Builders of small conveyors, feeders and indexing tables drive them with 86 mm stepper motors and need more torque at a slower shaft. They want a right-angle worm gear reducer, 30:1, that takes the motor directly and slides onto the machine's own shaft. It must replace the size 40 boxes already in use, by whichever face those are bolted down.

The load starts, stops and reverses all day, moving about a third of the time, indoors among dust and splashes. Hanging loads have their own brake. Nobody will top up oil. This is a low-priced product, and buyers compare prices closely.

The maker is a drives firm with machining, gear cutting, grinding and heat treatment, and suppliers of castings, forgings, mouldings, sheet metal, bar and catalogue parts.

| Need | Target or limit |
|---|---|
| Volume | 30,000 a year |
| Output torque | 40 Nm at 1,400 rpm input, 50 Nm at 500 rpm |
| Stall | 4 Nm from the motor, no damage |
| Side load at an end of the output bore | 1,500 N |
| Running life | 5,000 h at a mean 20 Nm, 1,400 rpm |
| Output play | 1° at most |
| Temperature | air 0 to 40 °C, oil 90 °C at most |
| Mass with oil | 2.6 kg at most |
| Size to the motor's face | 140 long, 95 wide, 150 high at most |
| Motor | NEMA 34, 4 kg; 73 mm pilot, holes on a 69.6 mm square, shaft 14 x 35 mm, 5 mm key |
| Output | through bore 18 H7, 78 mm long, 6 mm key |
| Input axis | 40 mm above the output axis |
| Base and top | 50 mm below and 71.5 mm above the output axis; M6 at 70 x 60 mm |
| Ends | 50 mm from the output axis; M6 60 mm apart, 35 mm below it, and at the tail also 55 mm above |
| Side faces | 36.5 mm from the middle; 60 mm spigot, four M6 on a 75 mm circle |

---

**What the mesh has to carry**

The 40 mm between the axes is shared by worm and wheel. A worm of 19.7 mm pitch diameter leaves 60.3 mm for the wheel, so the wheel's pitch radius is 30.2 mm.

- At 40 Nm the worm's thrust is 40 / 0.0302 = 1,330 N. At 50 Nm it is 1,660 N.
- The lead angle is 5.8°. With friction of 0.04 the mesh is about 70% efficient.
- A stalled 4 Nm motor therefore gives at most 4 x 30 x 0.7 = 84 Nm at the output and 2,790 N of thrust. This is the worst case for strength.
- At 40 Nm and 1,400 rpm the output is 195 W and the heat about 84 W. Moving a third of the time, that averages 28 W.

**Four choices that set the layout**

| Choice | Taken | Weighed against it | Why the other loses |
|---|---|---|---|
| Teeth | one start, 30 teeth, module 2 | two starts, 60 teeth, module 1 | Same lead, so no gain in efficiency. Its teeth are 1.5 mm thick: 2,790 / (1.5 x 14) = 133 MPa on one tooth, where bronze yields in shear near 87 |
| Case | one casting with a side cover | two halves split through the worm's axis | Both worm bearing seats would lie half in each casting, and the centre distance would depend on how the halves meet |
| Motor drive | keyed socket in the worm | coupling in a bell housing | The seal ends 57 mm from the output axis. An 11 mm stub and the 35 mm motor shaft put the motor's face near 103 mm, so the box is 153 mm long against 140 |
| Wheel | bronze rim on an iron hub | hub and teeth in one piece of bronze | 65 mm stock, 78 mm long, is about 2.2 kg of bronze. The rim needs 0.27 kg |

**Getting the wheel past the worm**

A one-piece case means that the 65 mm wheel enters from the side, through a 68 mm opening, while the worm is already in its tunnel. The wheel's hollow teeth overlap the worm. The worm therefore goes in without bearings, is lifted 3 mm, and the wheel is rolled in under it. The tunnel is 32.6 mm wide at the middle and about 36 mm at the worm's 30 mm front shoulder, which leaves that 3 mm. The worm's bearings follow from each end.

**Teeth that wrap the worm**

The 14 mm face wraps about 72° of the worm, and the flanks follow its thread across the whole width. Straight helical teeth would touch it only at a point. Flank clearance is 0.14 mm. One tooth taking the whole stall sees 2,790 / (3.0 x 14) = 66 MPa.

The rim is pressed onto the hub and keyed. At stall the key alone would press on the bronze at 4,420 N / (12 x 2.5) = 147 MPa. The 2.5 mm already leaves out the key's 0.25 mm chamfer, as the round bore meets the key's sides 0.24 mm lower than its middle. That is just under the bronze's 150 MPa yield, with the friction of the press fit in reserve.

**Where the thrust goes**

The worm runs in two angular contact bearings with a 25° contact angle, a 7005 in front and a 7203 at the tail. Each takes thrust one way:

- Forwards, through the front bearing and a shim into the motor flange. Six M6 screws at 7 Nm clamp it with about 35 kN.
- Backwards, through the tail bearing into a circlip. Its groove in the case carries 2,790 N on 162 mm², or 17 MPa.

Deep groove bearings of the same sizes would not do. The 2.8 kN at stall exceeds the usual guides: half the static rating for a 6203, 2.4 kN, and a quarter for the lighter series of a 6005, 1.6 kN. With up to 0.95 kN of side force, the angular contact bearing that takes the thrust sees an equivalent 0.5 x 0.95 + 0.38 x 2.79 = 1.5 kN. The 7203, the weaker of the two, has a static rating of about 5.6 kN.

The hub runs in two 6006 bearings, 46 mm apart between centres. A side load of 1,500 N at the end of the bore puts 1,500 x 62 / 46 = 2,020 N on the nearer one. With the mesh forces pulling the same way this is up to 3.0 kN in running and 3.6 kN at stall. On the cover's side it passes through a 68 mm spigot into the case, so the cover screws needn't carry it.

Shims behind the outer rings centre the wheel and set both end plays.

**Heat and oil in a sealed box**

The bare outline of the case has 0.056 m² of surface. At 10 W/m²K that sheds 28 W at a 50 K rise, which is all there is between 40 and 90 °C. The bolted face sheds less to the air, so the case gets five fins round the drum and four ribs over the worm.

The fill is 0.06 litre of synthetic oil in about 0.12 litre of room, and the wheel carries it round. There is no vent to leak, whichever face the box is bolted down by. Dust lips and O-rings face the dust and splashes; a spray test is still to come.

**Materials and processes at 30,000 a year**

The three castings weigh about 1 kg in aluminium. Iron would add about 1.5 kg and break the mass limit. The volume pays for dies.

| Piece | Material | Process | What it asks of the shape |
|---|---|---|---|
| Housing | aluminium A380 | die cast with four slides, then machined | gear-room walls mostly 3 to 4 mm, 1.5° draft, cored holes, 0.5 mm of stock on machined faces |
| Output cover | aluminium A380 | die cast, turned, drilled, tapped | pockets that keep the walls even |
| Motor flange | aluminium A380 | die cast, turned, drilled | ribs and slots along the pull |
| Worm shaft | steel 31CrMoV9 | turned, threaded, broached, nitrided, journals ground | run-outs beside the thread, chip room behind the keyway |
| Output hub | ductile iron | turned from cast bar, milled, broached, ground | a through keyway, grinding reliefs |
| Worm wheel | bronze CuSn12 | turned from spun-cast tube, broached, teeth milled | round tooth roots |

Nitriding is done well below quenching heat, so the thread can be cut first and only polished afterwards.

**Bought parts**

Two deep groove and two angular contact ball bearings, three shaft seals, the tail's end cap, two O-rings, shims, circlip, rim key, four M6x12 and six M6x20 screws, and the M10x1 oil plug with its washer.

**Order of assembly**

1. Lay the far output shim in the case and slide in the bare worm.
2. Key and press the rim onto the hub, then press on both 6006 bearings.
3. Lift the worm and roll the wheel in.
4. Press on the worm's bearings, the wide faces of their outer rings outwards, and fit the circlip.
5. Shim the worm and screw on the flange with its O-ring.
6. Shim the output and screw on the cover with its O-ring.
7. Press in the seals over a sleeve, then the end cap.
8. Leak test, fill and plug.

**Check against the brief**

| Target | Verdict |
|---|---|
| 30,000 a year | Missed for now: milling the teeth takes an estimated hour a wheel, or 30,000 machine hours a year. A worm-shaped hob fed in radially would take minutes, but has still to be made and tried |
| Low price | Not costed; the teeth dominate, and the whole box must be priced against its rivals before release |
| 40 and 50 Nm | To be tested; estimated flank stress 364 and 407 MPa against 411. Only 1% is left at 50 Nm, so a full ISO 14521 rating must come first |
| Stall at 4 Nm | Met; the teeth hold at 66 MPa against 87 and the rim's key at 147 against 150, and the worm's bearings see an equivalent 1.5 kN against a static rating of about 5.6 kN |
| Side load 1,500 N | Met; (13.3 / 3.0)³ million turns is over 30,000 h for the 6006 |
| 5,000 h at 20 Nm | To be tested, with the thrust on the worm's bearings reversing; the 7203, at an equivalent 0.7 kN, works out at (10.5 / 0.7)³ million turns, or 40,000 h |
| Play 1° | To be tested; flanks, tolerances and hot end play add up to 0.35 mm, or 0.66°, before the bearings' own clearance |
| Oil at 90 °C | To be tested; the 28 W is the mesh alone, so seal and bearing friction and the motor's heat must first be added and set against the finned case |
| 2.6 kg | Met, 2.3 kg |
| 140 x 95 x 150 mm | Met, 124 x 86 x 133 mm |
| Motor, output, axis and bolt patterns | Met; faces at 50, 71.5, 50 and 36.5 mm with the holes as listed, 18 mm bore 78 mm long, axes 40 mm apart; the 4 kg motor hangs 39 N on a joint clamped with 35 kN, and its 35 mm shaft enters the socket by 27 mm |

Trade-offs to know:

- At a steady 40 Nm and 1,400 rpm the 7203 lasts about 5,000 h, where a 6203 would last 1,900 h. The worm's angular contact bearings cost more than deep groove ones, by an amount still to be worked out, and need setting as a pair, which the worm's shim does.
- Without a vent, the warm box reaches about 0.3 bar: the swelling oil squeezes 60 ml of air to 57, and 1.01 x 363/293 x 60/57 - 1.01 = 0.3 bar. The standard seals allow 0.35 bar at 1,400 rpm; a fill of 0.08 litre would reach about 0.4 bar. The heat and life tests must show that 0.06 litre is oil enough, whichever face is bolted down.
- The lead angle doesn't surely hold a load, so the brake on hanging loads is needed.
- The side lobes overhang the foot bolts, which take a spanner from the side.
- The flange stands 11.5 mm above the top face and 6.5 mm beyond the side faces, so a plate bolted there must stop short of it.
- Machine screws may enter the cover's threads by 9.5 mm at most; longer ones would push it off its joint. Buyers must still be asked whether their screws and plates allow this.

design.py (build123d, millimetres) builds the pieces and their assembly, and ends with product, the parts list, where each made piece names the folder of its shop programs. Its other words: bodies: what moves as one, the first standing still; joins: how the copies of a body hold; joints: a tree, each at 0 in the pose drawn; flexible: thin and springy; couples: gears, screws, belts and cables; order: each copy with the way it comes from, and how far; show: about six seconds of the product at work; stands: false if it is held, hung or bolted down; mounted: what a wall, door or bench holds; yearly: how many are made in a year; spec: the ratings, loads, sizes and flows of such a product; lead: screwed in along its way; aside: pushed off its place meanwhile; fills: oil, gas, sand, potting or vacuum in a vessel, not drawn.

FILE: design.py
"""Worm gear reducer, size 040, 30:1, with a NEMA 34 motor flange."""
from functools import cache
from math import asin, atan, cos, degrees, hypot, pi, radians, sin, sqrt, tan

from build123d import *


# Frame. Places count from the middle of the wheel: x along the worm, y along the output, z up.
CENTRES = 40
BASE, TOP, END, SIDE = 50, 71.5, 50, 35.5
PAD = 1.5  # the corner pads stand proud of the bars between them
BAR_X, BAR_Y, BAR_Z = END - PAD, SIDE - PAD, TOP - PAD
PAD_X, PAD_LOW, PAD_HIGH = 26, -25, 47
FOOT, INNER_X, INNER_TOP, RELIEF_R = 6.5, 44.5, 66, 46
GAP_Y, WEB_TOP, CEILING, DECK = 21.5, 17.5, 13.5, 68.5
CHANNEL_Y, WEB_Y = 20.5, 22.5  # the web's two faces; an M6 washer and a spanner have room beside it
MOUNT_X, MOUNT_Y, MOUNT_LOW, MOUNT_HIGH, MOUNT_D = 35, 30, -35, 55, 7  # worm box 040: 70 x 60 and 90 x 60; the cored holes narrow to 6.5
DRUM_R, BARREL_R, TAIL_R, COLLAR_R, COLLAR_X = 38, 20, 23, 28, 30.5
TAIL_BOSS_AT, TAIL_BOSS_R, TAIL_BOSS_L = 26, 5, 18
FINS, FIN_PITCH, FIN_REACH, FIN_TIP = 5, 8, 43.5, 1.6
TOP_RIBS, TOP_RIB_PITCH, TOP_RIB_X, TOP_RIB_L = 4, 7, -13, 36
SIDE_RIBS = [(-22.5, 22.5, 22.5, 50), (-46, -18.5, 25, 42.5), (20, 32, 23, 42.5), (-46, -12, 25, 34), (35, 46, 26.5, 28)]  # from x, to x, crest y, z
VALLEY_L, VALLEY_Z = 69, 54
WINDOW_X, WINDOW_Z, TOP_DRAIN_Y = 33.5, -36.5, 14
DRAFT, STOCK = 1.5, 0.5
SLOPE = tan(radians(DRAFT))

# Output side, worm box 040
FACE_D, FACE_Y, SPIGOT_Y, SPIGOT_D, TAPPED_CIRCLE = 87, 36.5, 39, 60, 75
JOINT_Y, HEAD_Y, LEDGE_Y, COVER_D, COVER_CIRCLE, COUNTERBORE_D = 27, 30.1, 30.5, 90, 77.5, 10.5
LOBES, SCALLOP_AT, SCALLOP_R, POCKET_RING_R = 8, 54, 17, 25.3
HALF_LOBE = 180 / LOBES
OPENING_D, CHAMBER_Y, WALL_Y, TUNNEL_R = 68, 10, 17, 16.3
RING_CORD, RING_Y, RING_GROOVE_D, RING_GROOVE_W = 2, 23, 65, 2.65
HUB_BORE, HUB_KEY, HUB_KEY_ACROSS = 18, 6, 20.8  # DIN 6885
HUB_LAND, HUB_RELIEF_D, HUB_SHOULDER_D = 26, 18.6, 36
RIM_BORE, RIM_TIGHT, HUB_COLLAR_D, HUB_COLLAR_Y = 38, 0.06, 43, 11
RIM_KEY_L, KEYSEAT_DEPTH, KEYWAY_DEPTH = 18, 3.5, 2.8  # DIN 6885 A 6x6

# Motor side, NEMA 34
NECK_X, FLOOR_X, PLATE_X, RECESS_X, MOTOR_X = 51, 57.5, 63, 69, 74
PLATE, PLATE_TURNED_D, PILOT_D, MOTOR_HOLES = 86, 112, 73.1, 69.6
MOTOR_SLOT_L, MOTOR_SLOT_W, PLATE_RIM, PILOT_WALL_R = 10.5, 7.5, 2.5, 39.3
NECK_R, DISH_R, FLANGE_CIRCLE, EAR_R = 33, 30, 57, 5
NECK_CORD, NECK_RING_X, NECK_GROOVE_D, NECK_GROOVE_W = 1.5, 48.5, 44.7, 2
SEAL_STOP_X, SEAL_STOP_D = 49, 31
NOSE_X, SOCKET_D, SOCKET_KEY, SOCKET_KEY_ACROSS = 66, 14.03, 5, 16.3  # 14 F7, DIN 6885
SOCKET_END_X, CHIP_ROOM_D, CHIP_ROOM_W, SOCKET_DRILL = 35, 19.5, 3, 13
FRONT_SEAT_X, FRONT_SHOULDER_D, TAIL_SEAT_X, TAIL_SHOULDER_D = 33.5, 30, -27.5, 21
CLIP_T, CLIP_GROOVE_D, CLIP_GROOVE_W = 1.75, 42.5, 1.85  # DIN 472
PLUG_X, PLUG_SEAT, PLUG_D, PLUG_SEAT_D, WASHER_T = 19, 67, 10, 18, 1  # DIN 908 M10x1

# Bearings (bore, outside, width, inner ring) and DIN 3760 seals (shaft, outside, width)
OUTPUT_BEARING, FRONT_BEARING, TAIL_BEARING = (30, 55, 13, 38), (25, 47, 12, 32), (17, 40, 12, 24.4)
OUTPUT_SEAL, INPUT_SEAL, CAP_W, BALL_R = (30, 40, 7), (25, 35, 7), 7, 3.2
SLIP, TIGHT = 0.04, 0.01  # spigots f7, journals k6, bearing seats H7: the outer rings slide
# DIN 988 shims (bore, outside), gauged at assembly in steps of 0.05 to centre the wheel and set both end plays
OUTPUT_SHIM, WORM_SHIM, SHIM_T, END_PLAY = (45, 55), (37, 47), 0.5, 0.05
HUB_SHOULDER_Y = WALL_Y - SHIM_T
OUTPUT_SEAT_D, OUTPUT_SEAT_Y = OUTPUT_BEARING[1], WALL_Y + OUTPUT_BEARING[2]
SEAL_X, SEAL_Y = FLOOR_X - 0.3, SPIGOT_Y - 1.5
SPIGOT_X = FRONT_SEAT_X + FRONT_BEARING[2] + SHIM_T
TAIL_X = TAIL_SEAT_X - TAIL_BEARING[2]
CLIP_X = TAIL_X - END_PLAY - CLIP_T
FLOAT = 0.3  # room behind the outer rings of the worm's bearings

# M6 holes (thread depth, drilled depth)
SCREW_D, TAP_DRILL, CLEAR_D = 6, 5, 6.6
COVER_TAP, FLANGE_TAP, SIDE_TAP = (10.5, 12.1), (15, 16.6), (10, 12.5)

# Gears: one start, right hand; 382 MPa on the flanks at 44 Nm, where spun-cast CuSn12 bears 411 (ISO 14521)
MODULE, TEETH, PRESSURE_ANGLE, BACKLASH = 2, 30, 20, 0.14
WORM_PITCH_D = 19.68
LEAD_ANGLE = degrees(asin(MODULE / WORM_PITCH_D))
LEAD = pi * MODULE / cos(radians(LEAD_ANGLE))
WORM_TIP_R, WORM_ROOT_R = WORM_PITCH_D / 2 + MODULE, WORM_PITCH_D / 2 - 1.25 * MODULE
ROOT_FLAT = LEAD / 2 - 2.5 * MODULE * tan(radians(PRESSURE_ANGLE))
THREAD_X, TURNS, RUN_OUT_X, RUN_OUT_R, CENTRE_R = 13.5, 7, 19, 7.2, 2
WHEEL_PITCH_R = TEETH * LEAD / (2 * pi)
WHEEL_D, WHEEL_W, WHEEL_CHAMFER = 65, 14, 0.5
THROAT_R = CENTRES - WHEEL_PITCH_R - MODULE
GAP_ROOT_R = WORM_TIP_R + MODULE / 3

WORM_AXIS = Plane((0, 0, CENTRES), x_dir=(0, 0, 1), z_dir=(1, 0, 0))
NEAR = Plane((0, 0, 0), x_dir=(0, 0, 1), z_dir=(0, -1, 0))
FAR = Plane((0, 0, 0), x_dir=(0, 0, 1), z_dir=(0, 1, 0))
FRONT = Plane((END, 0, 0), x_dir=(0, -1, 0), z_dir=(-1, 0, 0))
REAR, UNDER = Plane.YZ.offset(-END), Plane.XY.offset(-BASE)
ON_BASE = (Align.CENTER, Align.CENTER, Align.MIN)


def polar(r, angle):
    return r * cos(radians(angle)), r * sin(radians(angle))


COVER_SCREWS = [polar(COVER_CIRCLE / 2, 90 * k) for k in range(4)]
TAPPED_HOLES = [polar(TAPPED_CIRCLE / 2, 45 + 90 * k) for k in range(4)]
FLANGE_SCREWS = [polar(FLANGE_CIRCLE / 2, 30 + 60 * k) for k in range(6)]
TAIL_BOSSES = [polar(TAIL_BOSS_AT, 120 * k) for k in range(3)]


def turned(*profile, on=Plane.XY):
    """A solid of revolution from (radius, height) corners."""
    with BuildPart() as solid:
        with BuildSketch(Plane.XZ):
            Polygon(*profile)
        revolve(axis=Axis.Z)
    return on * Rot(Z=100) * solid.part


def drafted(sketch, on, depth, angle=DRAFT, rounded=0):
    """The faces of a sketch raised from a plane, narrowing by the draft, with their far edges rounded."""
    prisms = [Solid.extrude(face, (0, 0, depth)) for face in sketch.sketch.faces()]
    tapered = [p.draft(p.faces().filter_by(Plane.XY, reverse=True), Plane.XY, angle) for p in prisms]
    return [on * (t.fillet(rounded, t.edges().group_by(Axis.Z)[-1]) if rounded else t) for t in tapered]


def down_from(z):
    return Plane((0, 0, z), x_dir=(1, 0, 0), z_dir=(0, 0, -1))


def both_sides(solids):
    return [*solids, *(s.mirror(Plane.XZ) for s in solids)]


def tapped_hole(face, thread, drilled):
    r = TAP_DRILL / 2
    return turned((0, face), (CLEAR_D / 2, face), (SCREW_D / 2, face - 0.3), (SCREW_D / 2, face - thread), (r, face - thread),
                  (r, face - drilled), (0, face - drilled - r * tan(radians(20))))


def core_pins(places, d, face, depth):
    """Tapered leads that are cast where holes of size d are drilled."""
    r = d / 2 - 0.25
    return [Pos(at) * turned((0, face + STOCK), (r, face + STOCK), (r - depth * tan(radians(2)), face - depth), (0, face - depth)) for at in places]


def rib(length, height, corner):
    """A drafted cooling rib along x that hangs from its rounded crest."""
    hung = (Align.CENTER, Align.MAX)
    with BuildPart() as blade:
        with BuildSketch(Plane.XZ) as side:
            Trapezoid(length + 2 * height * tan(radians(5)), height, 85, align=hung)
            fillet(side.vertices().group_by(Axis.Y)[-1], corner)
        extrude(amount=3, both=True)
        with BuildSketch(Plane.YZ):
            Trapezoid(FIN_TIP + 2 * height * tan(radians(2)), height, 88, align=hung)
        extrude(amount=length, both=True, mode=Mode.INTERSECT)
        fillet(blade.edges().filter_by_position(Axis.Z, 1 - height, 1), 0.6)
    return blade.part


def lobes(face_d, foot):
    """The eight-lobed side face, drafted from its foot."""
    grow = (FACE_Y - foot) * SLOPE
    with BuildSketch() as outline:
        Circle(face_d / 2 + grow)
        with PolarLocations(SCALLOP_AT, LOBES, HALF_LOBE):
            Circle(SCALLOP_R - grow, mode=Mode.SUBTRACT)
        fillet([v for v in outline.vertices() if abs(v.Y) > 0.1], 4)
    spigot = turned((0, FACE_Y), (SPIGOT_D / 2 + STOCK + 0.1, FACE_Y), (SPIGOT_D / 2 + STOCK, SPIGOT_Y + STOCK), (0, SPIGOT_Y + STOCK))
    return drafted(outline, Plane.XY.offset(foot), FACE_Y + STOCK - foot)[0] + spigot


def face_pockets(floor, spread):
    """Two rings of eight cored pockets, between the lobes and in the spigot."""
    with BuildSketch() as outer:
        Polygon((0, 0), polar(SCALLOP_AT, -spread), polar(SCALLOP_AT, spread))
        Circle(SPIGOT_D / 2 + 1, mode=Mode.SUBTRACT)
        with Locations((SCALLOP_AT, 0)):
            Circle(SCALLOP_R + 2, mode=Mode.SUBTRACT)
        fillet([v for v in outer.vertices() if abs(v.Y) > 1], 1.1)
    with BuildSketch() as inner:
        Polygon((0, 0), polar(SCALLOP_AT, -HALF_LOBE), polar(SCALLOP_AT, HALF_LOBE))
        Circle(POCKET_RING_R + 2, mode=Mode.INTERSECT)
        Circle(POCKET_RING_R - 2, mode=Mode.SUBTRACT)
        with Locations(polar(POCKET_RING_R, -HALF_LOBE), polar(POCKET_RING_R, HALF_LOBE)):
            Circle(2.5, mode=Mode.SUBTRACT)  # ejector bosses
        fillet([v for v in inner.vertices() if abs(v.Y) > 1], 0.8)
    pair = drafted(outer, down_from(FACE_Y + STOCK), FACE_Y + STOCK - floor, 2, 0.5) + drafted(inner, down_from(SPIGOT_Y + STOCK), 6, 2, 0.5)
    return [p.rotate(Axis.Z, (2 * k + 1) * HALF_LOBE) for k in range(LOBES) for p in pair]


def channel():
    """The room between the frames, round the drum."""
    with BuildSketch() as end:
        with Locations((0, CEILING)):
            RectangleRounded(2 * CHANNEL_Y, 2 * TOP, 1.5, align=(Align.CENTER, Align.MAX))
    with BuildSketch() as bottom:
        Rectangle(3 * END, 2 * CHANNEL_Y)
    return [drafted(sketch, face.offset(PAD), 35)[0] for sketch, face in ((end, FRONT), (end, REAR), (bottom, UNDER))]


@cache
def side_recess():
    """The room inside one frame: down to the web round the drum, with its drain windows, and to the barrel above it."""
    with BuildSketch() as outline:
        with Locations((0, FOOT - BASE)):
            RectangleRounded(2 * INNER_X, INNER_TOP + BASE - FOOT, 2, align=(Align.CENTER, Align.MIN))
        Circle(RELIEF_R)
        fillet([v for v in outline.vertices() if 5 < min(abs(v.X), abs(v.Y)) < 20], 20)
    with BuildSketch() as windows:
        with Locations((-WINDOW_X, WINDOW_Z), (WINDOW_X, WINDOW_Z)):
            RectangleRounded(9, 6.5, 1.2)
    with BuildPart() as recess:
        with BuildSketch(Plane.YZ):
            Polygon((WEB_Y, -BASE), (SIDE, -BASE), (SIDE, TOP), (23.2, TOP), (13.5, 58.5), (10, WEB_TOP + 0.4), (WEB_Y, WEB_TOP))
        extrude(amount=END, both=True)
        add(drafted(outline, Plane.XZ.offset(-SIDE), SIDE - 9), mode=Mode.INTERSECT)
        fillet(recess.edges().filter_by_position(Axis.Y, WEB_Y - 0.01, WEB_Y + 0.01).filter_by_position(Axis.Z, -BASE, WEB_TOP - 0.1), 0.8)
        add([window.cut(*channel()) for window in drafted(windows, Plane.XZ.offset(-WEB_Y), 5, 3)])
    return recess.part


def valley():
    """The trough over the worm's barrel."""
    with BuildSketch() as outline:
        with Locations((COLLAR_X - 1.5, 0)):
            Rectangle(VALLEY_L, 2 * GAP_Y, align=(Align.MAX, Align.CENTER))
    with BuildPart() as trough:
        with BuildSketch(Plane.YZ):
            Polygon((-7, VALLEY_Z), (7, VALLEY_Z), (18, DECK), (18, TOP), (-18, TOP), (-18, DECK))
        extrude(amount=END, both=True)
        add(drafted(outline, down_from(TOP), 20, 3), mode=Mode.INTERSECT)
    return trough.part


def frame_openings():
    """Bolt slots, bolt holes, pad pockets, flutes and the top drain of one frame."""
    over, under, pad_y = down_from(TOP + STOCK), UNDER.offset(-STOCK), (GAP_Y + SIDE) / 2
    with BuildSketch() as slot:
        SlotCenterPoint((SIDE, 0), (MOUNT_Y, 0), MOUNT_D + 0.5)
    with BuildSketch() as hole:
        Circle(MOUNT_D / 2)
    with BuildSketch() as pocket:
        RectangleRounded(9, 6, 1.2)
    with BuildSketch() as tall_pocket:
        RectangleRounded(9, 20, 1.2)
    with BuildSketch() as panel:
        RectangleRounded(8, PAD_HIGH - PAD_LOW - 6, 1.2)
    with BuildSketch() as drain:
        RectangleRounded(16, 4.4, 1.5)
    flutes = drafted(panel, REAR * Pos(pad_y - 0.5, (PAD_LOW + PAD_HIGH) / 2), 3, 10)[0] - FAR * Solid.make_cylinder(BAR_X + 0.2, SIDE)
    cuts = [*flutes.solids(), *(f.mirror(Plane.YZ) for f in flutes.solids()), *drafted(drain, down_from(DECK) * Pos(0, TOP_DRAIN_Y), 15, 2)]
    for face in (FRONT, REAR):
        cuts += drafted(slot, face * Pos(0, MOUNT_LOW), FOOT, 3) + drafted(pocket, face * Pos(pad_y, 6 - BASE), 3, 8, 0.6)
    for way in (-1, 1):
        cuts += drafted(slot, under * Pos(way * MOUNT_X, 0) * Rot(Z=90), FOOT + 1.5, 3) + drafted(hole, over * Pos(way * MOUNT_X, MOUNT_Y), FOOT + 0.5, 2)
        cuts += drafted(pocket, over * Pos(way * (END - 6), pad_y) * Rot(Z=90), 3, 8, 0.6)
    return cuts + drafted(hole, REAR * Pos(MOUNT_Y, MOUNT_HIGH), FOOT, 2) + drafted(tall_pocket, FRONT * Pos(pad_y, TOP - 13.5), 2.5, 8, 0.6)


def frames():
    """The two frames with their corner pads, joined over the worm."""
    half = [(PAD_X - 2, PAD - BASE), (PAD_X, -BASE - STOCK), (END, -BASE - STOCK), (END, PAD_LOW), (BAR_X, PAD_LOW + 2),
            (BAR_X, PAD_HIGH - 2), (END, PAD_HIGH), (END, TOP + STOCK), (PAD_X, TOP + STOCK), (PAD_X - 2, BAR_Z)]
    with BuildPart() as body:
        with BuildSketch(Plane.XZ) as outline:
            Polygon(*half, *[(-x, z) for x, z in reversed(half)])
            fillet(outline.vertices(), 2)
        extrude(amount=SIDE, both=True)
        # The bars lie back from the pads
        for plane, low, high in ((Plane.YZ, PAD_LOW, PAD_HIGH), (Plane.YX, -PAD_X, PAD_X)):
            with BuildSketch(plane) as waist:
                Polygon((SIDE + 1, low - 3), (SIDE, low - 3), (SIDE, low), (BAR_Y, low + 2), (BAR_Y, high - 2), (SIDE, high), (SIDE, high + 3), (SIDE + 1, high + 3))
                fillet(waist.vertices().filter_by_position(Axis.Y, low, high), 1.2)
                mirror(about=Plane.YZ)
            extrude(amount=2 * TOP, both=True, mode=Mode.SUBTRACT)
        add(both_sides([side_recess()]), mode=Mode.SUBTRACT)
        fillet([e for e in body.edges() if abs(e.center().Y) > BAR_Y - 0.01 and e.length > 25], 0.8)
        # The deck and the end walls lie back from the frames
        with BuildSketch(Plane.XZ):
            Rectangle(3 * END, 3 * TOP)
            with Locations((0, DECK)):
                RectangleRounded(2 * BAR_X, DECK + BASE - PAD, 2, align=(Align.CENTER, Align.MAX), mode=Mode.SUBTRACT)
        extrude(amount=GAP_Y, both=True, mode=Mode.SUBTRACT)
        add(FAR * lobes(FACE_D, CHAMBER_Y))
        add([*channel(), valley()], mode=Mode.SUBTRACT)
        add(both_sides(frame_openings()), mode=Mode.SUBTRACT)
    return body.part


def cover_bosses():
    boss = turned((0, 12.5), (5.4, 12.5), (6.8, 14), (6.4, JOINT_Y + STOCK), (0, JOINT_Y + STOCK))
    return [NEAR * Pos(polar(DRUM_R - 0.7, 90 * k)) * boss for k in range(4)]


def tail_bosses():
    """Three spare bosses round the tail bore, each drafted the way that its part of the die draws."""
    with BuildSketch() as foot:
        RectangleRounded(2 * TAIL_BOSS_L, 2 * TAIL_BOSS_R + 0.4, TAIL_BOSS_R - 0.1)
    boss = drafted(foot, Plane.XY.offset(-9), 9 + TAIL_BOSS_R, rounded=TAIL_BOSS_R - 0.8)[0].split(Plane.YZ)
    return [Pos(-BAR_X, -across, CENTRES + up) * Rot(X=way) * boss for (up, across), way in zip(TAIL_BOSSES, (0, 90, -90))]


@cache
def housing_cores():
    """The cored rooms: the wheel's chamber and the worm's tunnel"""
    chamber, seat, seal = OPENING_D / 2 - 0.25, OUTPUT_SEAT_D / 2 - 0.3, OUTPUT_SEAL[1] / 2 - 0.3
    front, tail, floor = FRONT_BEARING[1] / 2 - 0.4, TAIL_BEARING[1] / 2 - 0.4, OUTPUT_SEAT_Y - STOCK
    front_floor, tail_floor = FRONT_SEAT_X - FLOAT + STOCK, TAIL_SEAT_X + FLOAT - STOCK
    room = turned((0, -JOINT_Y - STOCK), (chamber, -JOINT_Y - STOCK), (chamber - 0.9, WALL_Y - 1), (chamber - 2, WALL_Y), (seat, WALL_Y),
                  (seat - 0.5, floor), (seal, floor), (seal - 0.5, SPIGOT_Y + STOCK), (0, SPIGOT_Y + STOCK), on=FAR)
    tunnel = turned((0, -BAR_X), (tail, -BAR_X), (tail - 0.55, tail_floor), (17, tail_floor), (TUNNEL_R, 0), (18.2, COLLAR_X - 0.5), (19.5, COLLAR_X + 2), (19.7, front_floor),
                    (front - 0.5, front_floor), (front, NECK_X + STOCK), (0, NECK_X + STOCK), on=WORM_AXIS)
    return room, tunnel - cover_bosses()[0]


def housing_pins():
    """Core pins, by the side that they are drawn to"""
    rear = Plane((0, 0, CENTRES), x_dir=(0, 0, 1), z_dir=(-1, 0, 0))
    upper, lower = TAPPED_HOLES[::3], TAPPED_HOLES[1:3]
    far = core_pins(upper, TAP_DRILL, FACE_Y, 18) + core_pins(lower, TAP_DRILL, FACE_Y, 12) + core_pins(COVER_SCREWS, 6.5, FACE_Y, 13)
    return {"-Y": [NEAR * p for p in core_pins(COVER_SCREWS, TAP_DRILL, JOINT_Y, COVER_TAP[0])],
            "+Y": [FAR * p for p in far + face_pockets(GAP_Y, 15)],
            "+X": [WORM_AXIS * p for p in core_pins(FLANGE_SCREWS, TAP_DRILL, NECK_X, FLANGE_TAP[0])],
            "-X": [rear * p for p in core_pins(TAIL_BOSSES, 4.5, BAR_X, 11)],
            "+Z": core_pins([(PLUG_X, 0)], PLUG_D - 1.5, PLUG_SEAT, 8)}


@cache
def housing_casting():
    face_x = NECK_X + STOCK
    root = FIN_TIP / 2 + FIN_REACH * SLOPE
    with BuildSketch() as blades:
        with GridLocations(FIN_PITCH, 0, FINS, 1):
            Polygon((FIN_TIP / 2, -FIN_REACH), (root, 0), (FIN_TIP / 2, FIN_REACH), (-FIN_TIP / 2, FIN_REACH), (-root, 0), (-FIN_TIP / 2, -FIN_REACH))
    with BuildPart() as fins:
        with BuildSketch(Plane.XZ):
            with Locations((0, -FIN_REACH)):
                RectangleRounded(2 * FIN_REACH, 2 * TOP, 5, align=(Align.CENTER, Align.MIN))
        extrude(amount=GAP_Y, both=True)
        extrude(Plane.YZ * blades.sketch, END, both=True, mode=Mode.INTERSECT)
        extrude(Pos(Z=-BASE) * Rot(Z=90) * blades.sketch, BASE + CEILING + 1, mode=Mode.INTERSECT)
    with BuildSketch() as ties:
        with Locations((-RELIEF_R + 2, 0), (RELIEF_R - 2, 0), (0, 2 - RELIEF_R)):
            Rectangle(7, 7)
    with BuildPart() as casting:
        add(frames())
        add(fins.part)
        add(turned((0, -WEB_Y + 1), (DRUM_R, -WEB_Y + 1), (DRUM_R + 0.6, 0), (DRUM_R - 0.2, JOINT_Y + STOCK), (0, JOINT_Y + STOCK), on=NEAR))
        add(turned((0, -BAR_X), (TAIL_R, -BAR_X), (TAIL_R + 0.4, -24), (BARREL_R, -21.5), (BARREL_R + 1, COLLAR_X - 0.5), (COLLAR_R - 0.6, COLLAR_X),
                   (COLLAR_R + 0.4, COLLAR_X + 1), (COLLAR_R, face_x), (0, face_x), on=WORM_AXIS))
        add(cover_bosses())
        add(both_sides(drafted(ties, Plane.XZ.offset(WEB_Y - 1), JOINT_Y - WEB_Y + 0.5, 3)))
        ear = turned((0, COLLAR_X + 0.1), (EAR_R - 0.8, COLLAR_X + 0.3), (EAR_R + 0.4, COLLAR_X + 1.5), (EAR_R, face_x), (0, face_x))
        add([WORM_AXIS * Pos(at) * ear for at in FLANGE_SCREWS])
        add(tail_bosses())
        add(both_sides([Pos((a + b) / 2, -y, z) * Rot(X=90) * rib(b - a, 8, 1.5) for a, b, y, z in SIDE_RIBS]))
        add([Pos(TOP_RIB_X, (k - (TOP_RIBS - 1) / 2) * TOP_RIB_PITCH, DECK) * rib(TOP_RIB_L, 13, 4) for k in range(TOP_RIBS)])
        with Locations((PLUG_X, 0, VALLEY_Z + 1)):
            Cone(8.8, 8.3, PLUG_SEAT + STOCK - VALLEY_Z - 1, align=ON_BASE)
        for core in housing_cores():
            add(core, mode=Mode.SUBTRACT)
        add([pin for pins in housing_pins().values() for pin in pins], mode=Mode.SUBTRACT)
    return casting.part


def make_housing():
    opening, seat, seal = OPENING_D / 2, OUTPUT_SEAT_D / 2, OUTPUT_SEAL[1] / 2
    front, tail, groove = FRONT_BEARING[1] / 2, TAIL_BEARING[1] / 2, CLIP_GROOVE_D / 2
    with BuildPart() as housing:
        add(housing_casting())
        split(bisect_by=UNDER)
        split(bisect_by=down_from(TOP))
        cuts = [
            # Cover joint, wheel chamber, bearing seat and seal seat
            turned((0, -SIDE), (COVER_D / 2, -SIDE), (COVER_D / 2, -JOINT_Y), (opening + 0.6, -JOINT_Y), (opening, 1 - JOINT_Y), (opening, CHAMBER_Y), (0, CHAMBER_Y), on=FAR),
            turned((0, CHAMBER_Y), (seat + 0.6, CHAMBER_Y), (seat + 0.6, WALL_Y), (seat, WALL_Y + 1), (seat, OUTPUT_SEAT_Y), (seal, OUTPUT_SEAT_Y), (seal, SPIGOT_Y - 1.5),
                   (seal + 0.9, SPIGOT_Y), (SPIGOT_D / 2, SPIGOT_Y), (SPIGOT_D / 2, FACE_Y), (RELIEF_R, FACE_Y), (RELIEF_R, SPIGOT_Y + 1), (0, SPIGOT_Y + 1), on=FAR),
            # Flange joint, both worm seats and the circlip's groove
            turned((0, FRONT_SEAT_X - FLOAT), (front, FRONT_SEAT_X - FLOAT), (front, NECK_X - 1), (front + 0.6, NECK_X), (SIDE, NECK_X), (SIDE, NECK_X + 1), (0, NECK_X + 1), on=WORM_AXIS),
            turned((0, -END), (tail + 0.6, -END), (tail + 0.6, -BAR_X), (tail, 1 - BAR_X), (tail, CLIP_X), (groove, CLIP_X), (groove, CLIP_X + CLIP_GROOVE_W),
                   (tail, CLIP_X + CLIP_GROOVE_W), (tail, TAIL_SEAT_X + FLOAT), (0, TAIL_SEAT_X + FLOAT), on=WORM_AXIS)]
        for cut in cuts:
            add(cut, mode=Mode.SUBTRACT)
        for axis, places, face, depths in ((NEAR, COVER_SCREWS, JOINT_Y, COVER_TAP), (FAR, TAPPED_HOLES, FACE_Y, SIDE_TAP), (WORM_AXIS, FLANGE_SCREWS, NECK_X, FLANGE_TAP)):
            add([axis * Pos(at) * tapped_hole(face, *depths) for at in places], mode=Mode.SUBTRACT)
        with Locations((PLUG_X, 0, PLUG_SEAT + STOCK)):
            CounterBoreHole(PLUG_D / 2, PLUG_SEAT_D / 2, STOCK, PLUG_SEAT - CENTRES)
    return housing.part


def cover_casting():
    plug, seat, seal = OPENING_D / 2 + 0.3, OUTPUT_SEAT_D / 2 - 0.3, OUTPUT_SEAL[1] / 2 - 0.3
    start, joint, floor = WALL_Y - STOCK, JOINT_Y - STOCK, OUTPUT_SEAT_Y - STOCK
    face = lobes(COVER_D - 0.4, joint)
    with BuildPart() as casting:
        add(face + turned((0, joint), (COVER_D, joint), (COVER_D, LEDGE_Y), (0, LEDGE_Y)))
        fillet(casting.faces().filter_by_position(Axis.Z, LEDGE_Y - 0.01, LEDGE_Y + 0.01)[0].inner_wires()[0].edges(), 1.2)
        add(turned((0, joint), (FACE_D / 2, joint), (FACE_D / 2 - 0.15, LEDGE_Y + 2), (0, LEDGE_Y + 2)), mode=Mode.INTERSECT)
        add([face, turned((0, start), (plug, start), (plug + 0.3, joint), (0, joint))])
        add(turned((0, start), (seat, start), (seat - 0.5, floor), (seal - 0.5, floor), (seal, SPIGOT_Y + STOCK), (0, SPIGOT_Y + STOCK)), mode=Mode.SUBTRACT)
        add(face_pockets(LEDGE_Y, 12), mode=Mode.SUBTRACT)
        add(core_pins(COVER_SCREWS, COUNTERBORE_D, FACE_Y, FACE_Y - HEAD_Y - STOCK) + core_pins(TAPPED_HOLES, TAP_DRILL, FACE_Y, FACE_Y - joint), mode=Mode.SUBTRACT)
    return casting.part


def make_cover():
    plug, seat, seal, groove = (OPENING_D - SLIP) / 2, OUTPUT_SEAT_D / 2, OUTPUT_SEAL[1] / 2, RING_GROOVE_D / 2
    low, high = RING_Y - RING_GROOVE_W / 2, RING_Y + RING_GROOVE_W / 2
    with BuildPart() as cover:
        add(cover_casting())
        add(turned((seat, WALL_Y + 1), (seat + 0.6, WALL_Y), (plug - 0.6, WALL_Y), (plug, WALL_Y + 1), (plug, low), (groove, low), (groove, high), (plug, high),
                   (plug, JOINT_Y), (COVER_D / 2, JOINT_Y), (COVER_D / 2, FACE_Y), (SPIGOT_D / 2, FACE_Y), (SPIGOT_D / 2, SPIGOT_Y - 0.5), (SPIGOT_D / 2 - 0.5, SPIGOT_Y),
                   (seal + 0.9, SPIGOT_Y), (seal, SPIGOT_Y - 1.5), (seal, OUTPUT_SEAT_Y + END_PLAY), (seat, OUTPUT_SEAT_Y + END_PLAY)), mode=Mode.INTERSECT)
        with Locations(Pos(Z=FACE_Y)):
            with Locations(*COVER_SCREWS):
                CounterBoreHole(CLEAR_D / 2, COUNTERBORE_D / 2, FACE_Y - HEAD_Y)
            with Locations(*TAPPED_HOLES):
                CounterSinkHole(SCREW_D / 2, CLEAR_D / 2, counter_sink_angle=90)
    return cover.part


def flange_casting():
    face, back, start, stop = MOTOR_X + STOCK, NECK_X - STOCK, SPIGOT_X - STOCK, SEAL_X - INPUT_SEAL[2] + STOCK
    spigot, seal, pilot = FRONT_BEARING[1] / 2 + 0.3, INPUT_SEAL[1] / 2 - 0.3, PILOT_D / 2 - 0.3
    with BuildSketch() as plate:
        RectangleRounded(PLATE, PLATE, 7)
    with BuildSketch() as dish:
        Circle(DISH_R)
        with Locations(*FLANGE_SCREWS):
            Circle(6.3)
        fillet([v for v in dish.vertices() if abs(v.Y) > 1 and v.center().length < DISH_R + 0.1], 3)
    with BuildSketch() as pockets:
        Rectangle(PLATE - 2 * PLATE_RIM, PLATE - 2 * PLATE_RIM)
        Circle(PILOT_WALL_R, mode=Mode.SUBTRACT)
        for angle in (0, 45, 90, 135):
            Rectangle(2 * PLATE, 12 if angle % 90 else 21, rotation=angle, mode=Mode.SUBTRACT)
        fillet(pockets.vertices(), 1.1)
    with BuildSketch() as slots:
        with PolarLocations(MOTOR_HOLES / sqrt(2), 4, 45):
            SlotOverall(MOTOR_SLOT_L, MOTOR_SLOT_W)
    with BuildPart() as gusset:
        with BuildSketch(Plane.XZ):
            Polygon((20, FLOOR_X - 1), (DISH_R + 1, FLOOR_X - 1), (DISH_R + 1, RECESS_X - 1))
        extrude(amount=3, both=True)
        with BuildSketch(Plane.YZ):
            Polygon((-1.5, FLOOR_X - 1), (1.5, FLOOR_X - 1), (1, RECESS_X), (-1, RECESS_X))
        extrude(amount=PLATE, mode=Mode.INTERSECT)
        fillet(gusset.edges().sort_by(SortBy.LENGTH)[-2:], 0.9)
    with BuildPart() as casting:
        add(drafted(plate, down_from(face), face - PLATE_X))
        fillet(casting.edges().group_by(Axis.Z)[0], 1)
        add(turned((0, start), (spigot, start), (spigot + 0.2, back), (NECK_R, back), (NECK_R + 1.5, PLATE_X), (0, PLATE_X)))
        with Locations(Pos(Z=back)), Locations(*FLANGE_SCREWS):
            Cone(EAR_R + 0.3, 10, PLATE_X - back, align=ON_BASE)
        add(drafted(dish, down_from(RECESS_X + STOCK), RECESS_X + STOCK - FLOOR_X, 3, 0.5), mode=Mode.SUBTRACT)
        with PolarLocations(0, len(FLANGE_SCREWS)):
            add(gusset.part)
        add(turned((0, start), (20.3, start), (20, SEAL_STOP_X), (SEAL_STOP_D / 2, SEAL_STOP_X), (SEAL_STOP_D / 2 + 0.2, stop), (seal - 0.4, stop),
                   (seal, FLOOR_X), (seal, RECESS_X + STOCK), (pilot - 0.35, RECESS_X + STOCK), (pilot, face), (0, face)), mode=Mode.SUBTRACT)
        add(drafted(pockets, down_from(face), 8, 3, 0.6) + drafted(slots, down_from(face), face - PLATE_X, 2), mode=Mode.SUBTRACT)
    return casting.part


def make_flange():
    spigot, seal, pilot, corner = (FRONT_BEARING[1] - SLIP) / 2, INPUT_SEAL[1] / 2, PILOT_D / 2, PLATE_TURNED_D / 2
    groove, low, high, stop = NECK_GROOVE_D / 2, NECK_RING_X - NECK_GROOVE_W / 2, NECK_RING_X + NECK_GROOVE_W / 2, SEAL_X - INPUT_SEAL[2]
    with BuildPart() as flange:
        add(flange_casting())
        add(turned((0, SPIGOT_X), (spigot - 0.5, SPIGOT_X), (spigot, SPIGOT_X + 0.5), (spigot, low), (groove, low), (groove, high), (spigot, high), (spigot, NECK_X),
                   (corner + 3, NECK_X), (corner + 3, MOTOR_X - 3), (corner, MOTOR_X), (pilot + 0.5, MOTOR_X), (pilot, MOTOR_X - 0.5), (pilot, RECESS_X),
                   (seal + 0.4, RECESS_X), (seal + 0.4, FLOOR_X), (seal, FLOOR_X - 0.7), (seal, stop), (0, stop)), mode=Mode.INTERSECT)
        with Locations(Pos(Z=FLOOR_X)), Locations(*FLANGE_SCREWS):
            Hole(CLEAR_D / 2)
    return flange.part


def journal(d, end, shoulder, shoulder_d, stock=0):
    """(radius, place) from a shaft's end to the top of its shoulder: lead-in, ground seat and grinding relief."""
    r, way = (d + TIGHT) / 2, 1 if shoulder > end else -1
    return [(r - 0.9, end), (r + stock, end + way * 1.4 * (1 + stock / 0.9)), (r + stock, shoulder - way * (2.5 + 4 * stock)),
            (r - 0.25, shoulder - way * 1.5), (r - 0.25, shoulder), (shoulder_d / 2, shoulder)]


def worm_outline(stock=0):
    """Tail journal, threaded waist and nose journal."""
    waist = [(TAIL_SHOULDER_D / 2, TAIL_SEAT_X + 1), (RUN_OUT_R, -RUN_OUT_X - 4), (RUN_OUT_R, -RUN_OUT_X), (WORM_TIP_R, -THREAD_X), (WORM_TIP_R, THREAD_X),
             (RUN_OUT_R, RUN_OUT_X), (RUN_OUT_R, RUN_OUT_X + 4), (FRONT_SHOULDER_D / 2, FRONT_SEAT_X - 4)]
    return journal(TAIL_BEARING[0], TAIL_X, TAIL_SEAT_X, TAIL_SHOULDER_D, stock), waist, journal(FRONT_BEARING[0], NOSE_X, FRONT_SEAT_X, FRONT_SHOULDER_D, stock)


def make_worm():
    bore, drill, room = SOCKET_D / 2, SOCKET_DRILL / 2, CHIP_ROOM_D / 2
    tail, waist, nose = worm_outline()
    deep = WORM_TIP_R + 0.5 - WORM_ROOT_R
    mouth = ROOT_FLAT / 2 + deep * tan(radians(PRESSURE_ANGLE))
    with BuildPart() as groove:
        with BuildLine():
            Helix(LEAD, LEAD, WORM_PITCH_D / 2)
        with BuildSketch(Plane.XZ):
            Polygon((WORM_ROOT_R, -ROOT_FLAT / 2), (WORM_ROOT_R + deep, -mouth), (WORM_ROOT_R + deep, mouth), (WORM_ROOT_R, ROOT_FLAT / 2))
        sweep(is_frenet=True)
    with BuildPart() as worm:
        add(turned((0, TAIL_X + CENTRE_R * sqrt(3)), (CENTRE_R, TAIL_X), *tail, *waist, *reversed(nose), (bore + 0.7, NOSE_X), (bore, NOSE_X - 0.7),
                   (bore, SOCKET_END_X + CHIP_ROOM_W), (room, SOCKET_END_X + CHIP_ROOM_W), (room, SOCKET_END_X), (drill, SOCKET_END_X),
                   (drill, SOCKET_END_X - 1), (0, SOCKET_END_X - 1 - drill * tan(radians(20)))))
        for turn in range(TURNS):
            add(Pos(Z=(turn - TURNS / 2) * LEAD) * Rot(Z=180) * groove.part, mode=Mode.SUBTRACT)
        with Locations((0, 0, SOCKET_END_X + 1)):
            Box(SOCKET_KEY_ACROSS - bore, SOCKET_KEY, NOSE_X, align=(Align.MIN, Align.CENTER, Align.MIN), mode=Mode.SUBTRACT)
    return worm.part


def hub_outline(stock=0):
    """From each end to the collar: the near one over the rim's seat, with its pilot and grinding relief"""
    seat, face, shoulder, collar = (RIM_BORE + RIM_TIGHT) / 2, WHEEL_W / 2, HUB_SHOULDER_D / 2, HUB_COLLAR_D / 2
    end = [*journal(OUTPUT_BEARING[0], SPIGOT_Y, HUB_SHOULDER_Y, HUB_SHOULDER_D, stock), (shoulder, HUB_COLLAR_Y)]
    rim_seat = [(seat - 0.3, HUB_COLLAR_Y - 1), (seat + stock, face), (seat + stock, 1.5 - face), (seat - 0.2, 0.8 - face), (seat - 0.2, -face)]
    return [*end, *rim_seat, (collar, -face)], [(r, -y) for r, y in (*end, (collar, HUB_COLLAR_Y))]


def make_key():
    with BuildPart() as key:
        with BuildSketch(Plane.ZY.offset(RIM_BORE / 2 - KEYSEAT_DEPTH)):
            SlotOverall(RIM_KEY_L, HUB_KEY)
        extrude(amount=HUB_KEY)
    return key.part


def make_hub():
    bore, land = HUB_BORE / 2, SPIGOT_Y - HUB_LAND
    inside = [(HUB_RELIEF_D / 2, land - 1), (bore, land), (bore, SPIGOT_Y - 1), (bore + 1, SPIGOT_Y)]
    near, far = hub_outline()
    with BuildPart() as hub:
        add(turned(*inside, *near, *reversed(far), *[(r, -y) for r, y in reversed(inside)]))
        Box(HUB_KEY_ACROSS - bore, HUB_KEY, 2 * SPIGOT_Y, align=(Align.MIN, Align.CENTER, Align.CENTER), mode=Mode.SUBTRACT)
        add(make_key(), mode=Mode.SUBTRACT)
    return hub.part


def wrapped_flank(z, side):
    """The flank that the worm's thread rolls out, z from the wheel's middle."""
    slope, rise = tan(radians(PRESSURE_ANGLE)), LEAD / (2 * pi)
    deepest, points = sqrt(WORM_TIP_R ** 2 - z ** 2), []
    for k in range(6):
        reach = deepest + (WORM_ROOT_R + 0.3 - deepest) * k / 5
        r, up = hypot(reach, z), CENTRES - reach
        thread = rise * atan(z / reach) + side * (LEAD / 4 + BACKLASH / 2 - (r - WORM_PITCH_D / 2) * slope)
        contact = (WHEEL_PITCH_R - up) / (rise * z / r ** 2 + side * slope * reach / r)
        points.append(Vector(*polar(hypot(contact, up), degrees(atan(contact / up) + (thread - contact) / WHEEL_PITCH_R)), z))
    return points


def make_wheel():
    """The teeth wrap the worm across the whole face and have fully rounded roots"""
    sections, core, bore, face = [], WHEEL_PITCH_R - 2 * MODULE, RIM_BORE / 2, WHEEL_W / 2
    for z in (k * (face + 0.2) / 4 for k in range(-4, 5)):
        left, right = (wrapped_flank(z, side) for side in (-1, 1))
        middle = (left[0] + right[0]) / 2
        root = polar(CENTRES - sqrt(GAP_ROOT_R ** 2 - z ** 2), degrees(atan(middle.Y / middle.X)))
        with BuildLine() as outline:
            Spline(*left)
            Line(left[-1], right[-1])
            Spline(*reversed(right))
            ThreePointArc(right[0], (*root, z), left[0])
        sections.append(Face(outline.wire()))
    with BuildPart() as tooth:
        with BuildSketch(Plane.XZ.rotated((0, 0, -180 / TEETH))) as rim:
            with Locations((core, 0)):
                Rectangle(WHEEL_D / 2 - core, WHEEL_W, align=(Align.MIN, Align.CENTER))
            chamfer(rim.vertices().group_by(Axis.X)[-1], WHEEL_CHAMFER)
            with Locations((CENTRES, 0)):
                Circle(THROAT_R, mode=Mode.SUBTRACT)
        revolve(axis=Axis.Z, revolution_arc=360 / TEETH)
        loft(sections, mode=Mode.SUBTRACT)
    with BuildPart() as wheel:
        Cylinder(core, WHEEL_W)
        Hole(bore)
        chamfer(wheel.edges().filter_by(GeomType.CIRCLE).sort_by(SortBy.RADIUS)[:2], WHEEL_CHAMFER)
        Box(bore + KEYWAY_DEPTH, HUB_KEY, WHEEL_W, align=(Align.MAX, Align.CENTER, Align.CENTER), mode=Mode.SUBTRACT)
        with PolarLocations(0, TEETH):
            add(tooth.part)
    return wheel.part


def make_inner_ring(bore, outside, width, ring):
    with BuildPart() as inner:
        add(turned((bore / 2, 0), (ring / 2, 0), (ring / 2, width), (bore / 2, width)))
        with Locations((0, 0, width / 2)):
            Torus((bore + outside) / 4, BALL_R + SLIP, mode=Mode.SUBTRACT)
    return inner.part


def make_outer_ring(bore, outside, width, ring):  # with its row of balls as one ring in the inner raceway
    r, big = (bore + outside - ring) / 2, outside / 2
    with BuildPart() as outer:
        add(turned((r, 0), (big - 0.3, 0), (big, 0.3), (big, width - 0.3), (big - 0.3, width), (r, width)))
        with Locations((0, 0, width / 2)):
            Torus((bore + outside) / 4, BALL_R)
    return outer.part


def make_seal(shaft, outside, width):
    """Oil lip and dust lip; the outer face lies at z = 0."""
    r, big = shaft / 2, outside / 2 + 0.1
    with BuildPart() as seal:
        add(turned((big, -0.3), (big - 0.3, 0), (r + 2, 0), (r + 1.7, -0.5), (r + 1.2, -0.5), (r + 0.6, 0), (r, 0), (r + 0.7, -2), (r - 0.2, 2 - width), (r + 0.6, 0.8 - width),
                   (r + 2.2, 0.8 - width), (r + 2.2, -2), (big - 1.6, -2), (big - 1.6, -width), (big - 0.4, -width), (big, 1 - width)))
        with PolarLocations(big - 1.7, 8, 10):
            Hole(0.4, 0.4)
    return seal.part


def make_cap():
    r = TAIL_BEARING[1] / 2 + 0.1
    return turned((0, 0), (r - 0.3, 0), (r, 0.3), (r, CAP_W - 1), (r - 0.4, CAP_W), (r - 1.6, CAP_W), (r - 1.6, 1.6), (0, 1.6))


def make_circlip():
    with BuildPart() as clip:
        with BuildSketch():
            Circle(CLIP_GROOVE_D / 2)
            with Locations((0.8, 0)):
                Circle(CLIP_GROOVE_D / 2 - 3.1, mode=Mode.SUBTRACT)
            Polygon((0, 0), polar(30, -22), polar(30, 22), mode=Mode.SUBTRACT)
            with Locations(polar(17, -29), polar(17, 29)):
                Circle(2.8)
                Circle(1.25, mode=Mode.SUBTRACT)
        extrude(amount=CLIP_T)
    return clip.part


def make_o_ring(outside, cord):
    with BuildPart() as ring:
        Torus((outside - cord) / 2, cord / 2)
    return ring.part


def make_screw(d, length, head_d, head_h, socket_depth):
    r, big = d / 2, head_d / 2
    with BuildPart() as screw:
        add(turned((0, -length), (r - 0.6, -length), (r, 0.6 - length), (r, 0), (big, 0), (big, head_h - 0.6), (big - 0.5, head_h), (0, head_h)))
        with BuildSketch(Plane.XY.offset(head_h)):
            RegularPolygon(2.5, 6, major_radius=False)
        extrude(amount=-socket_depth, mode=Mode.SUBTRACT)
    return screw.part


def make_washer(bore, outside, thick):
    r, big = bore / 2 + 0.1, outside / 2 - 0.05
    return turned((r, 0), (big, 0), (big, thick), (r, thick))

if __name__ == "__main__":
    centre = Pos(Z=BASE)
    along, near, far = (centre * axis.location for axis in (WORM_AXIS, NEAR, FAR))
    cover_screw, flange_screw = make_screw(SCREW_D, 12, 10, 6, 3.3), make_screw(SCREW_D, 20, 10, 6, 3.3)
    output_inner, output_outer, output_seal = make_inner_ring(*OUTPUT_BEARING), make_outer_ring(*OUTPUT_BEARING), make_seal(*OUTPUT_SEAL)
    assembly = Compound(children=[
        centre * make_housing(),  # Housing-1
        near * make_cover(),  # Output cover-1
        along * make_flange(),  # Motor flange-1
        along * make_worm(),  # Worm shaft-1
        near * make_hub(),  # Output hub-1
        near * make_wheel(),  # Worm wheel-1
        near * make_key(),  # Rim key-1
        along * Pos(Z=FRONT_SEAT_X) * make_inner_ring(*FRONT_BEARING),  # Front bearing inner ring-1
        along * Pos(Z=FRONT_SEAT_X) * make_outer_ring(*FRONT_BEARING),  # Front bearing outer ring-1
        along * Pos(Z=TAIL_X) * make_inner_ring(*TAIL_BEARING),  # Tail bearing inner ring-1
        along * Pos(Z=TAIL_X) * make_outer_ring(*TAIL_BEARING),  # Tail bearing outer ring-1
        *[side * Pos(Z=HUB_SHOULDER_Y) * output_inner for side in (near, far)],  # Output bearing inner ring
        *[side * Pos(Z=HUB_SHOULDER_Y) * output_outer for side in (near, far)],  # Output bearing outer ring
        along * Pos(Z=SPIGOT_X - SHIM_T) * make_washer(*WORM_SHIM, SHIM_T),  # Worm shim-1
        *[side * Pos(Z=OUTPUT_SEAT_Y - SHIM_T) * make_washer(*OUTPUT_SHIM, SHIM_T) for side in (near, far)],  # Output shim
        *[side * Pos(Z=SEAL_Y) * output_seal for side in (near, far)],  # Output seal
        along * Pos(Z=SEAL_X) * make_seal(*INPUT_SEAL),  # Input seal-1
        along * Pos(Z=-BAR_X) * make_cap(),  # End cap-1
        along * Pos(Z=CLIP_X) * make_circlip(),  # Circlip-1
        near * Pos(Z=RING_Y) * make_o_ring(OPENING_D, RING_CORD),  # Cover O-ring-1
        along * Pos(Z=NECK_RING_X) * make_o_ring(FRONT_BEARING[1], NECK_CORD),  # Flange O-ring-1
        *[near * Pos(*at, HEAD_Y) * cover_screw for at in COVER_SCREWS],  # Cover screw
        *[along * Pos(*at, FLOOR_X) * flange_screw for at in FLANGE_SCREWS],  # Flange screw
        centre * Pos(PLUG_X, 0, PLUG_SEAT) * make_washer(PLUG_D, 13.5, WASHER_T),  # Plug washer-1
        centre * Pos(PLUG_X, 0, PLUG_SEAT + WASHER_T) * make_screw(PLUG_D, 8, 14, 3, 5),  # Oil plug-1
    ])


def bearing(name, copy=1):
    return [f"{name} bearing {ring} ring-{copy}" for ring in ("inner", "outer")]


BEARINGS = [bearing("Front"), bearing("Tail"), bearing("Output"), bearing("Output", 2)]
RUBBER = {"material": "rubber NBR", "finish": "black rubber"}  # seals and cap have a steel case inside, and the seals a garter spring
DIE_CAST = {"material": "aluminium A380", "finish": "aluminium"}

product = {
    "name": "Worm gear reducer 040, 30:1, for a NEMA 34 motor",
    "yearly": 30000,
    "pieces": {
        "Housing": {"folder": "housing", **DIE_CAST},
        "Output cover": {"folder": "cover", **DIE_CAST},
        "Motor flange": {"folder": "flange", **DIE_CAST},
        "Worm shaft": {"folder": "worm", "material": "nitriding steel 31CrMoV9", "finish": "steel"},
        "Output hub": {"folder": "hub", "material": "ductile iron", "finish": "cast iron"},
        "Worm wheel": {"folder": "wheel", "material": "bronze CuSn12", "finish": "bronze"},  # centrifugally cast tube, CuSn12-C-GZ
        "Rim key": {"bought": "parallel key DIN 6885 A 6x6x18", "material": "steel C45", "finish": "steel", "grams": 4.7},
        # The worm's bearings take thrust one way each: the wide faces of their outer rings look outwards, to the shim and the circlip
        **{f"{name} bearing {ring} ring": {"bought": f"angular contact ball bearing {number} AC", "material": "steel 100Cr6", "finish": "steel", "grams": grams}
           for name, number, ring, grams in (("Front", 7005, "inner", 26), ("Front", 7005, "outer", 54), ("Tail", 7203, "inner", 20), ("Tail", 7203, "outer", 45))},
        **{f"Output bearing {ring} ring": {"bought": "BEARING 6006"} for ring in ("inner", "outer")},
        "Worm shim": {"bought": "shim ring DIN 988 37x47x0.5", "material": "steel DC01", "finish": "steel", "grams": 2.6},
        "Output shim": {"bought": "shim ring DIN 988 45x55x0.5", "material": "steel DC01", "finish": "steel", "grams": 3.1},
        "Output seal": {"bought": "radial shaft seal DIN 3760 AS 30x40x7", "grams": 6, **RUBBER},
        "Input seal": {"bought": "radial shaft seal DIN 3760 AS 25x35x7", "grams": 5, **RUBBER},
        "End cap": {"bought": "rubber-coated sealing end cap 40x7", "grams": 10, **RUBBER},
        "Circlip": {"bought": "circlip DIN 472 40x1.75", "material": "spring steel", "finish": "blackened steel", "grams": 5, "flexible": True},
        "Cover O-ring": {"bought": "ORING 64x2", **RUBBER},
        "Flange O-ring": {"bought": "ORING 44x1.5", **RUBBER},
        # Class 8.8, tightened to 7 Nm with thread locker
        "Cover screw": {"bought": "ISO4762 M6x12", "finish": "yellow zinc"},
        "Flange screw": {"bought": "ISO4762 M6x20", "finish": "yellow zinc"},
        "Plug washer": {"bought": "sealing washer DIN 7603 A 10x13.5x1", "material": "aluminium 1050-H14", "finish": "aluminium", "grams": 0.2},
        "Oil plug": {"bought": "screw plug DIN 908 M10x1", "material": "cold-heading steel C10C", "finish": "zinc steel", "grams": 7,
                     "threads": [{"male": True, "d": PLUG_D, "pitch": 1, "from": [0, 0, 0], "to": [0, 0, -8]}]},
    },
    "bodies": {"frame": ["Housing-1"],
               "worm": ["Worm shaft-1", BEARINGS[0][0], BEARINGS[1][0]],
               "wheel": ["Output hub-1", "Worm wheel-1", "Rim key-1", BEARINGS[2][0], BEARINGS[3][0]]},
    "joins": [["Worm wheel-1", "Output hub-1", "press"],
              *[[inner, "Worm shaft-1", "press"] for inner, outer in BEARINGS[:2]],
              *[[inner, "Output hub-1", "press"] for inner, outer in BEARINGS[2:]],
              ["Output seal-1", "Output cover-1", "press"], ["Output seal-2", "Housing-1", "press"],
              ["Input seal-1", "Motor flange-1", "press"], ["End cap-1", "Housing-1", "press"], ["Circlip-1", "Housing-1", "snap"]],
    "joints": [{"name": "input", "type": "hinge", "on": "frame", "moves": "worm", "at": [0, 0, BASE + CENTRES], "axis": [1, 0, 0]},
               {"name": "output", "type": "hinge", "on": "frame", "moves": "wheel", "at": [0, 0, BASE], "axis": [0, -1, 0]}],
    "couples": [{"follows": "output", "drive": "input", "ratio": 1 / TEETH, "between": ["Worm wheel-1", "Worm shaft-1"]}],
    "order": [
        {"put": ["Housing-1"]},
        {"put": ["Output shim-2"], "from": [0, -1, 0], "travel": 75},
        {"put": ["Worm shaft-1"], "from": [1, 0, 0], "travel": 100},
        # Every bearing is pressed on by its inner ring
        {"group": "wheel", "steps": [{"put": ["Output hub-1"]}, {"put": ["Rim key-1"], "from": [0, 0, -1], "travel": 15}, {"put": ["Worm wheel-1"], "from": [0, -1, 0], "travel": 50},
                                     {"put": BEARINGS[2], "from": [0, -1, 0], "travel": 30}, {"put": BEARINGS[3], "from": [0, 1, 0], "travel": 30}]},
        # The worm, still without bearings, is lifted while the wheel rolls in under it
        {"put": ["@wheel"], "from": [0, -1, 0], "travel": 85, "lead": 2 * pi * WHEEL_PITCH_R / tan(radians(LEAD_ANGLE)), "at": [0, 0, BASE],
         "aside": {"Worm shaft-1": [0, 0, 3]}},
        {"put": BEARINGS[0], "from": [1, 0, 0], "travel": 40},
        {"put": BEARINGS[1], "from": [-1, 0, 0], "travel": 30},
        {"put": ["Circlip-1"], "from": [-1, 0, 0], "travel": 20},
        {"put": ["Worm shim-1"], "from": [1, 0, 0], "travel": 25},
        {"group": "flange", "steps": [{"put": ["Motor flange-1"]}, {"put": ["Flange O-ring-1"], "from": [-1, 0, 0], "travel": 10}]},
        {"put": ["@flange"], "from": [1, 0, 0], "travel": 30},
        {"put": [f"Flange screw-{k + 1}" for k in range(len(FLANGE_SCREWS))], "from": [1, 0, 0], "travel": 45},
        {"put": ["Output shim-1"], "from": [0, -1, 0], "travel": 20},
        {"group": "cover", "steps": [{"put": ["Output cover-1"]}, {"put": ["Cover O-ring-1"], "from": [0, 1, 0], "travel": 15}]},
        {"put": ["@cover"], "from": [0, -1, 0], "travel": 30},
        {"put": [f"Cover screw-{k + 1}" for k in range(len(COVER_SCREWS))], "from": [0, -1, 0], "travel": 25},
        # The seals go over a fitting sleeve; a stepped drift that lands on the spigot sets the output seals' depth
        {"put": ["Output seal-1"], "from": [0, -1, 0], "travel": 15},
        {"put": ["Output seal-2"], "from": [0, 1, 0], "travel": 15},
        {"put": ["Input seal-1"], "from": [1, 0, 0], "travel": 30},
        {"put": ["End cap-1"], "from": [-1, 0, 0], "travel": 15},
        {"put": ["Plug washer-1"], "from": [0, 0, 1], "travel": 15},
        {"put": ["Oil plug-1"], "from": [0, 0, 1], "travel": 20},
    ],
    "show": [{"move": {"input": 180 * TEETH}, "seconds": 6, "steady": True}],
    "fills": [{"in": "Housing-1", "of": "synthetic oil", "litres": 0.06}],
    "stands": False,
    "mounted": ["Housing-1"],
    "spec": {"size": [END + MOTOR_X, PLATE, BASE + CENTRES + PLATE / 2], "grams": 2260,
             "mates": [["Motor flange-1", "NEMA 34 mount"], ["Worm shaft-1", "keyed hub 14", [NOSE_X, 0, BASE + CENTRES], [1, 0, 0]], ["Output hub-1", "keyed hub 18"], ["Housing-1", "worm box 040"]],
             "work": [{"drive": "input", "by": "motor", "out": "output", "travel": 360 / TEETH, "newtons": 44000, "rated": 4000}],
             "loads": [{"joint": "output", "newton_metres": 57}, {"on": "Output hub-1", "newtons": 1900, "way": [0, 0, -1], "at": [0, -SPIGOT_Y, BASE]}]},
}
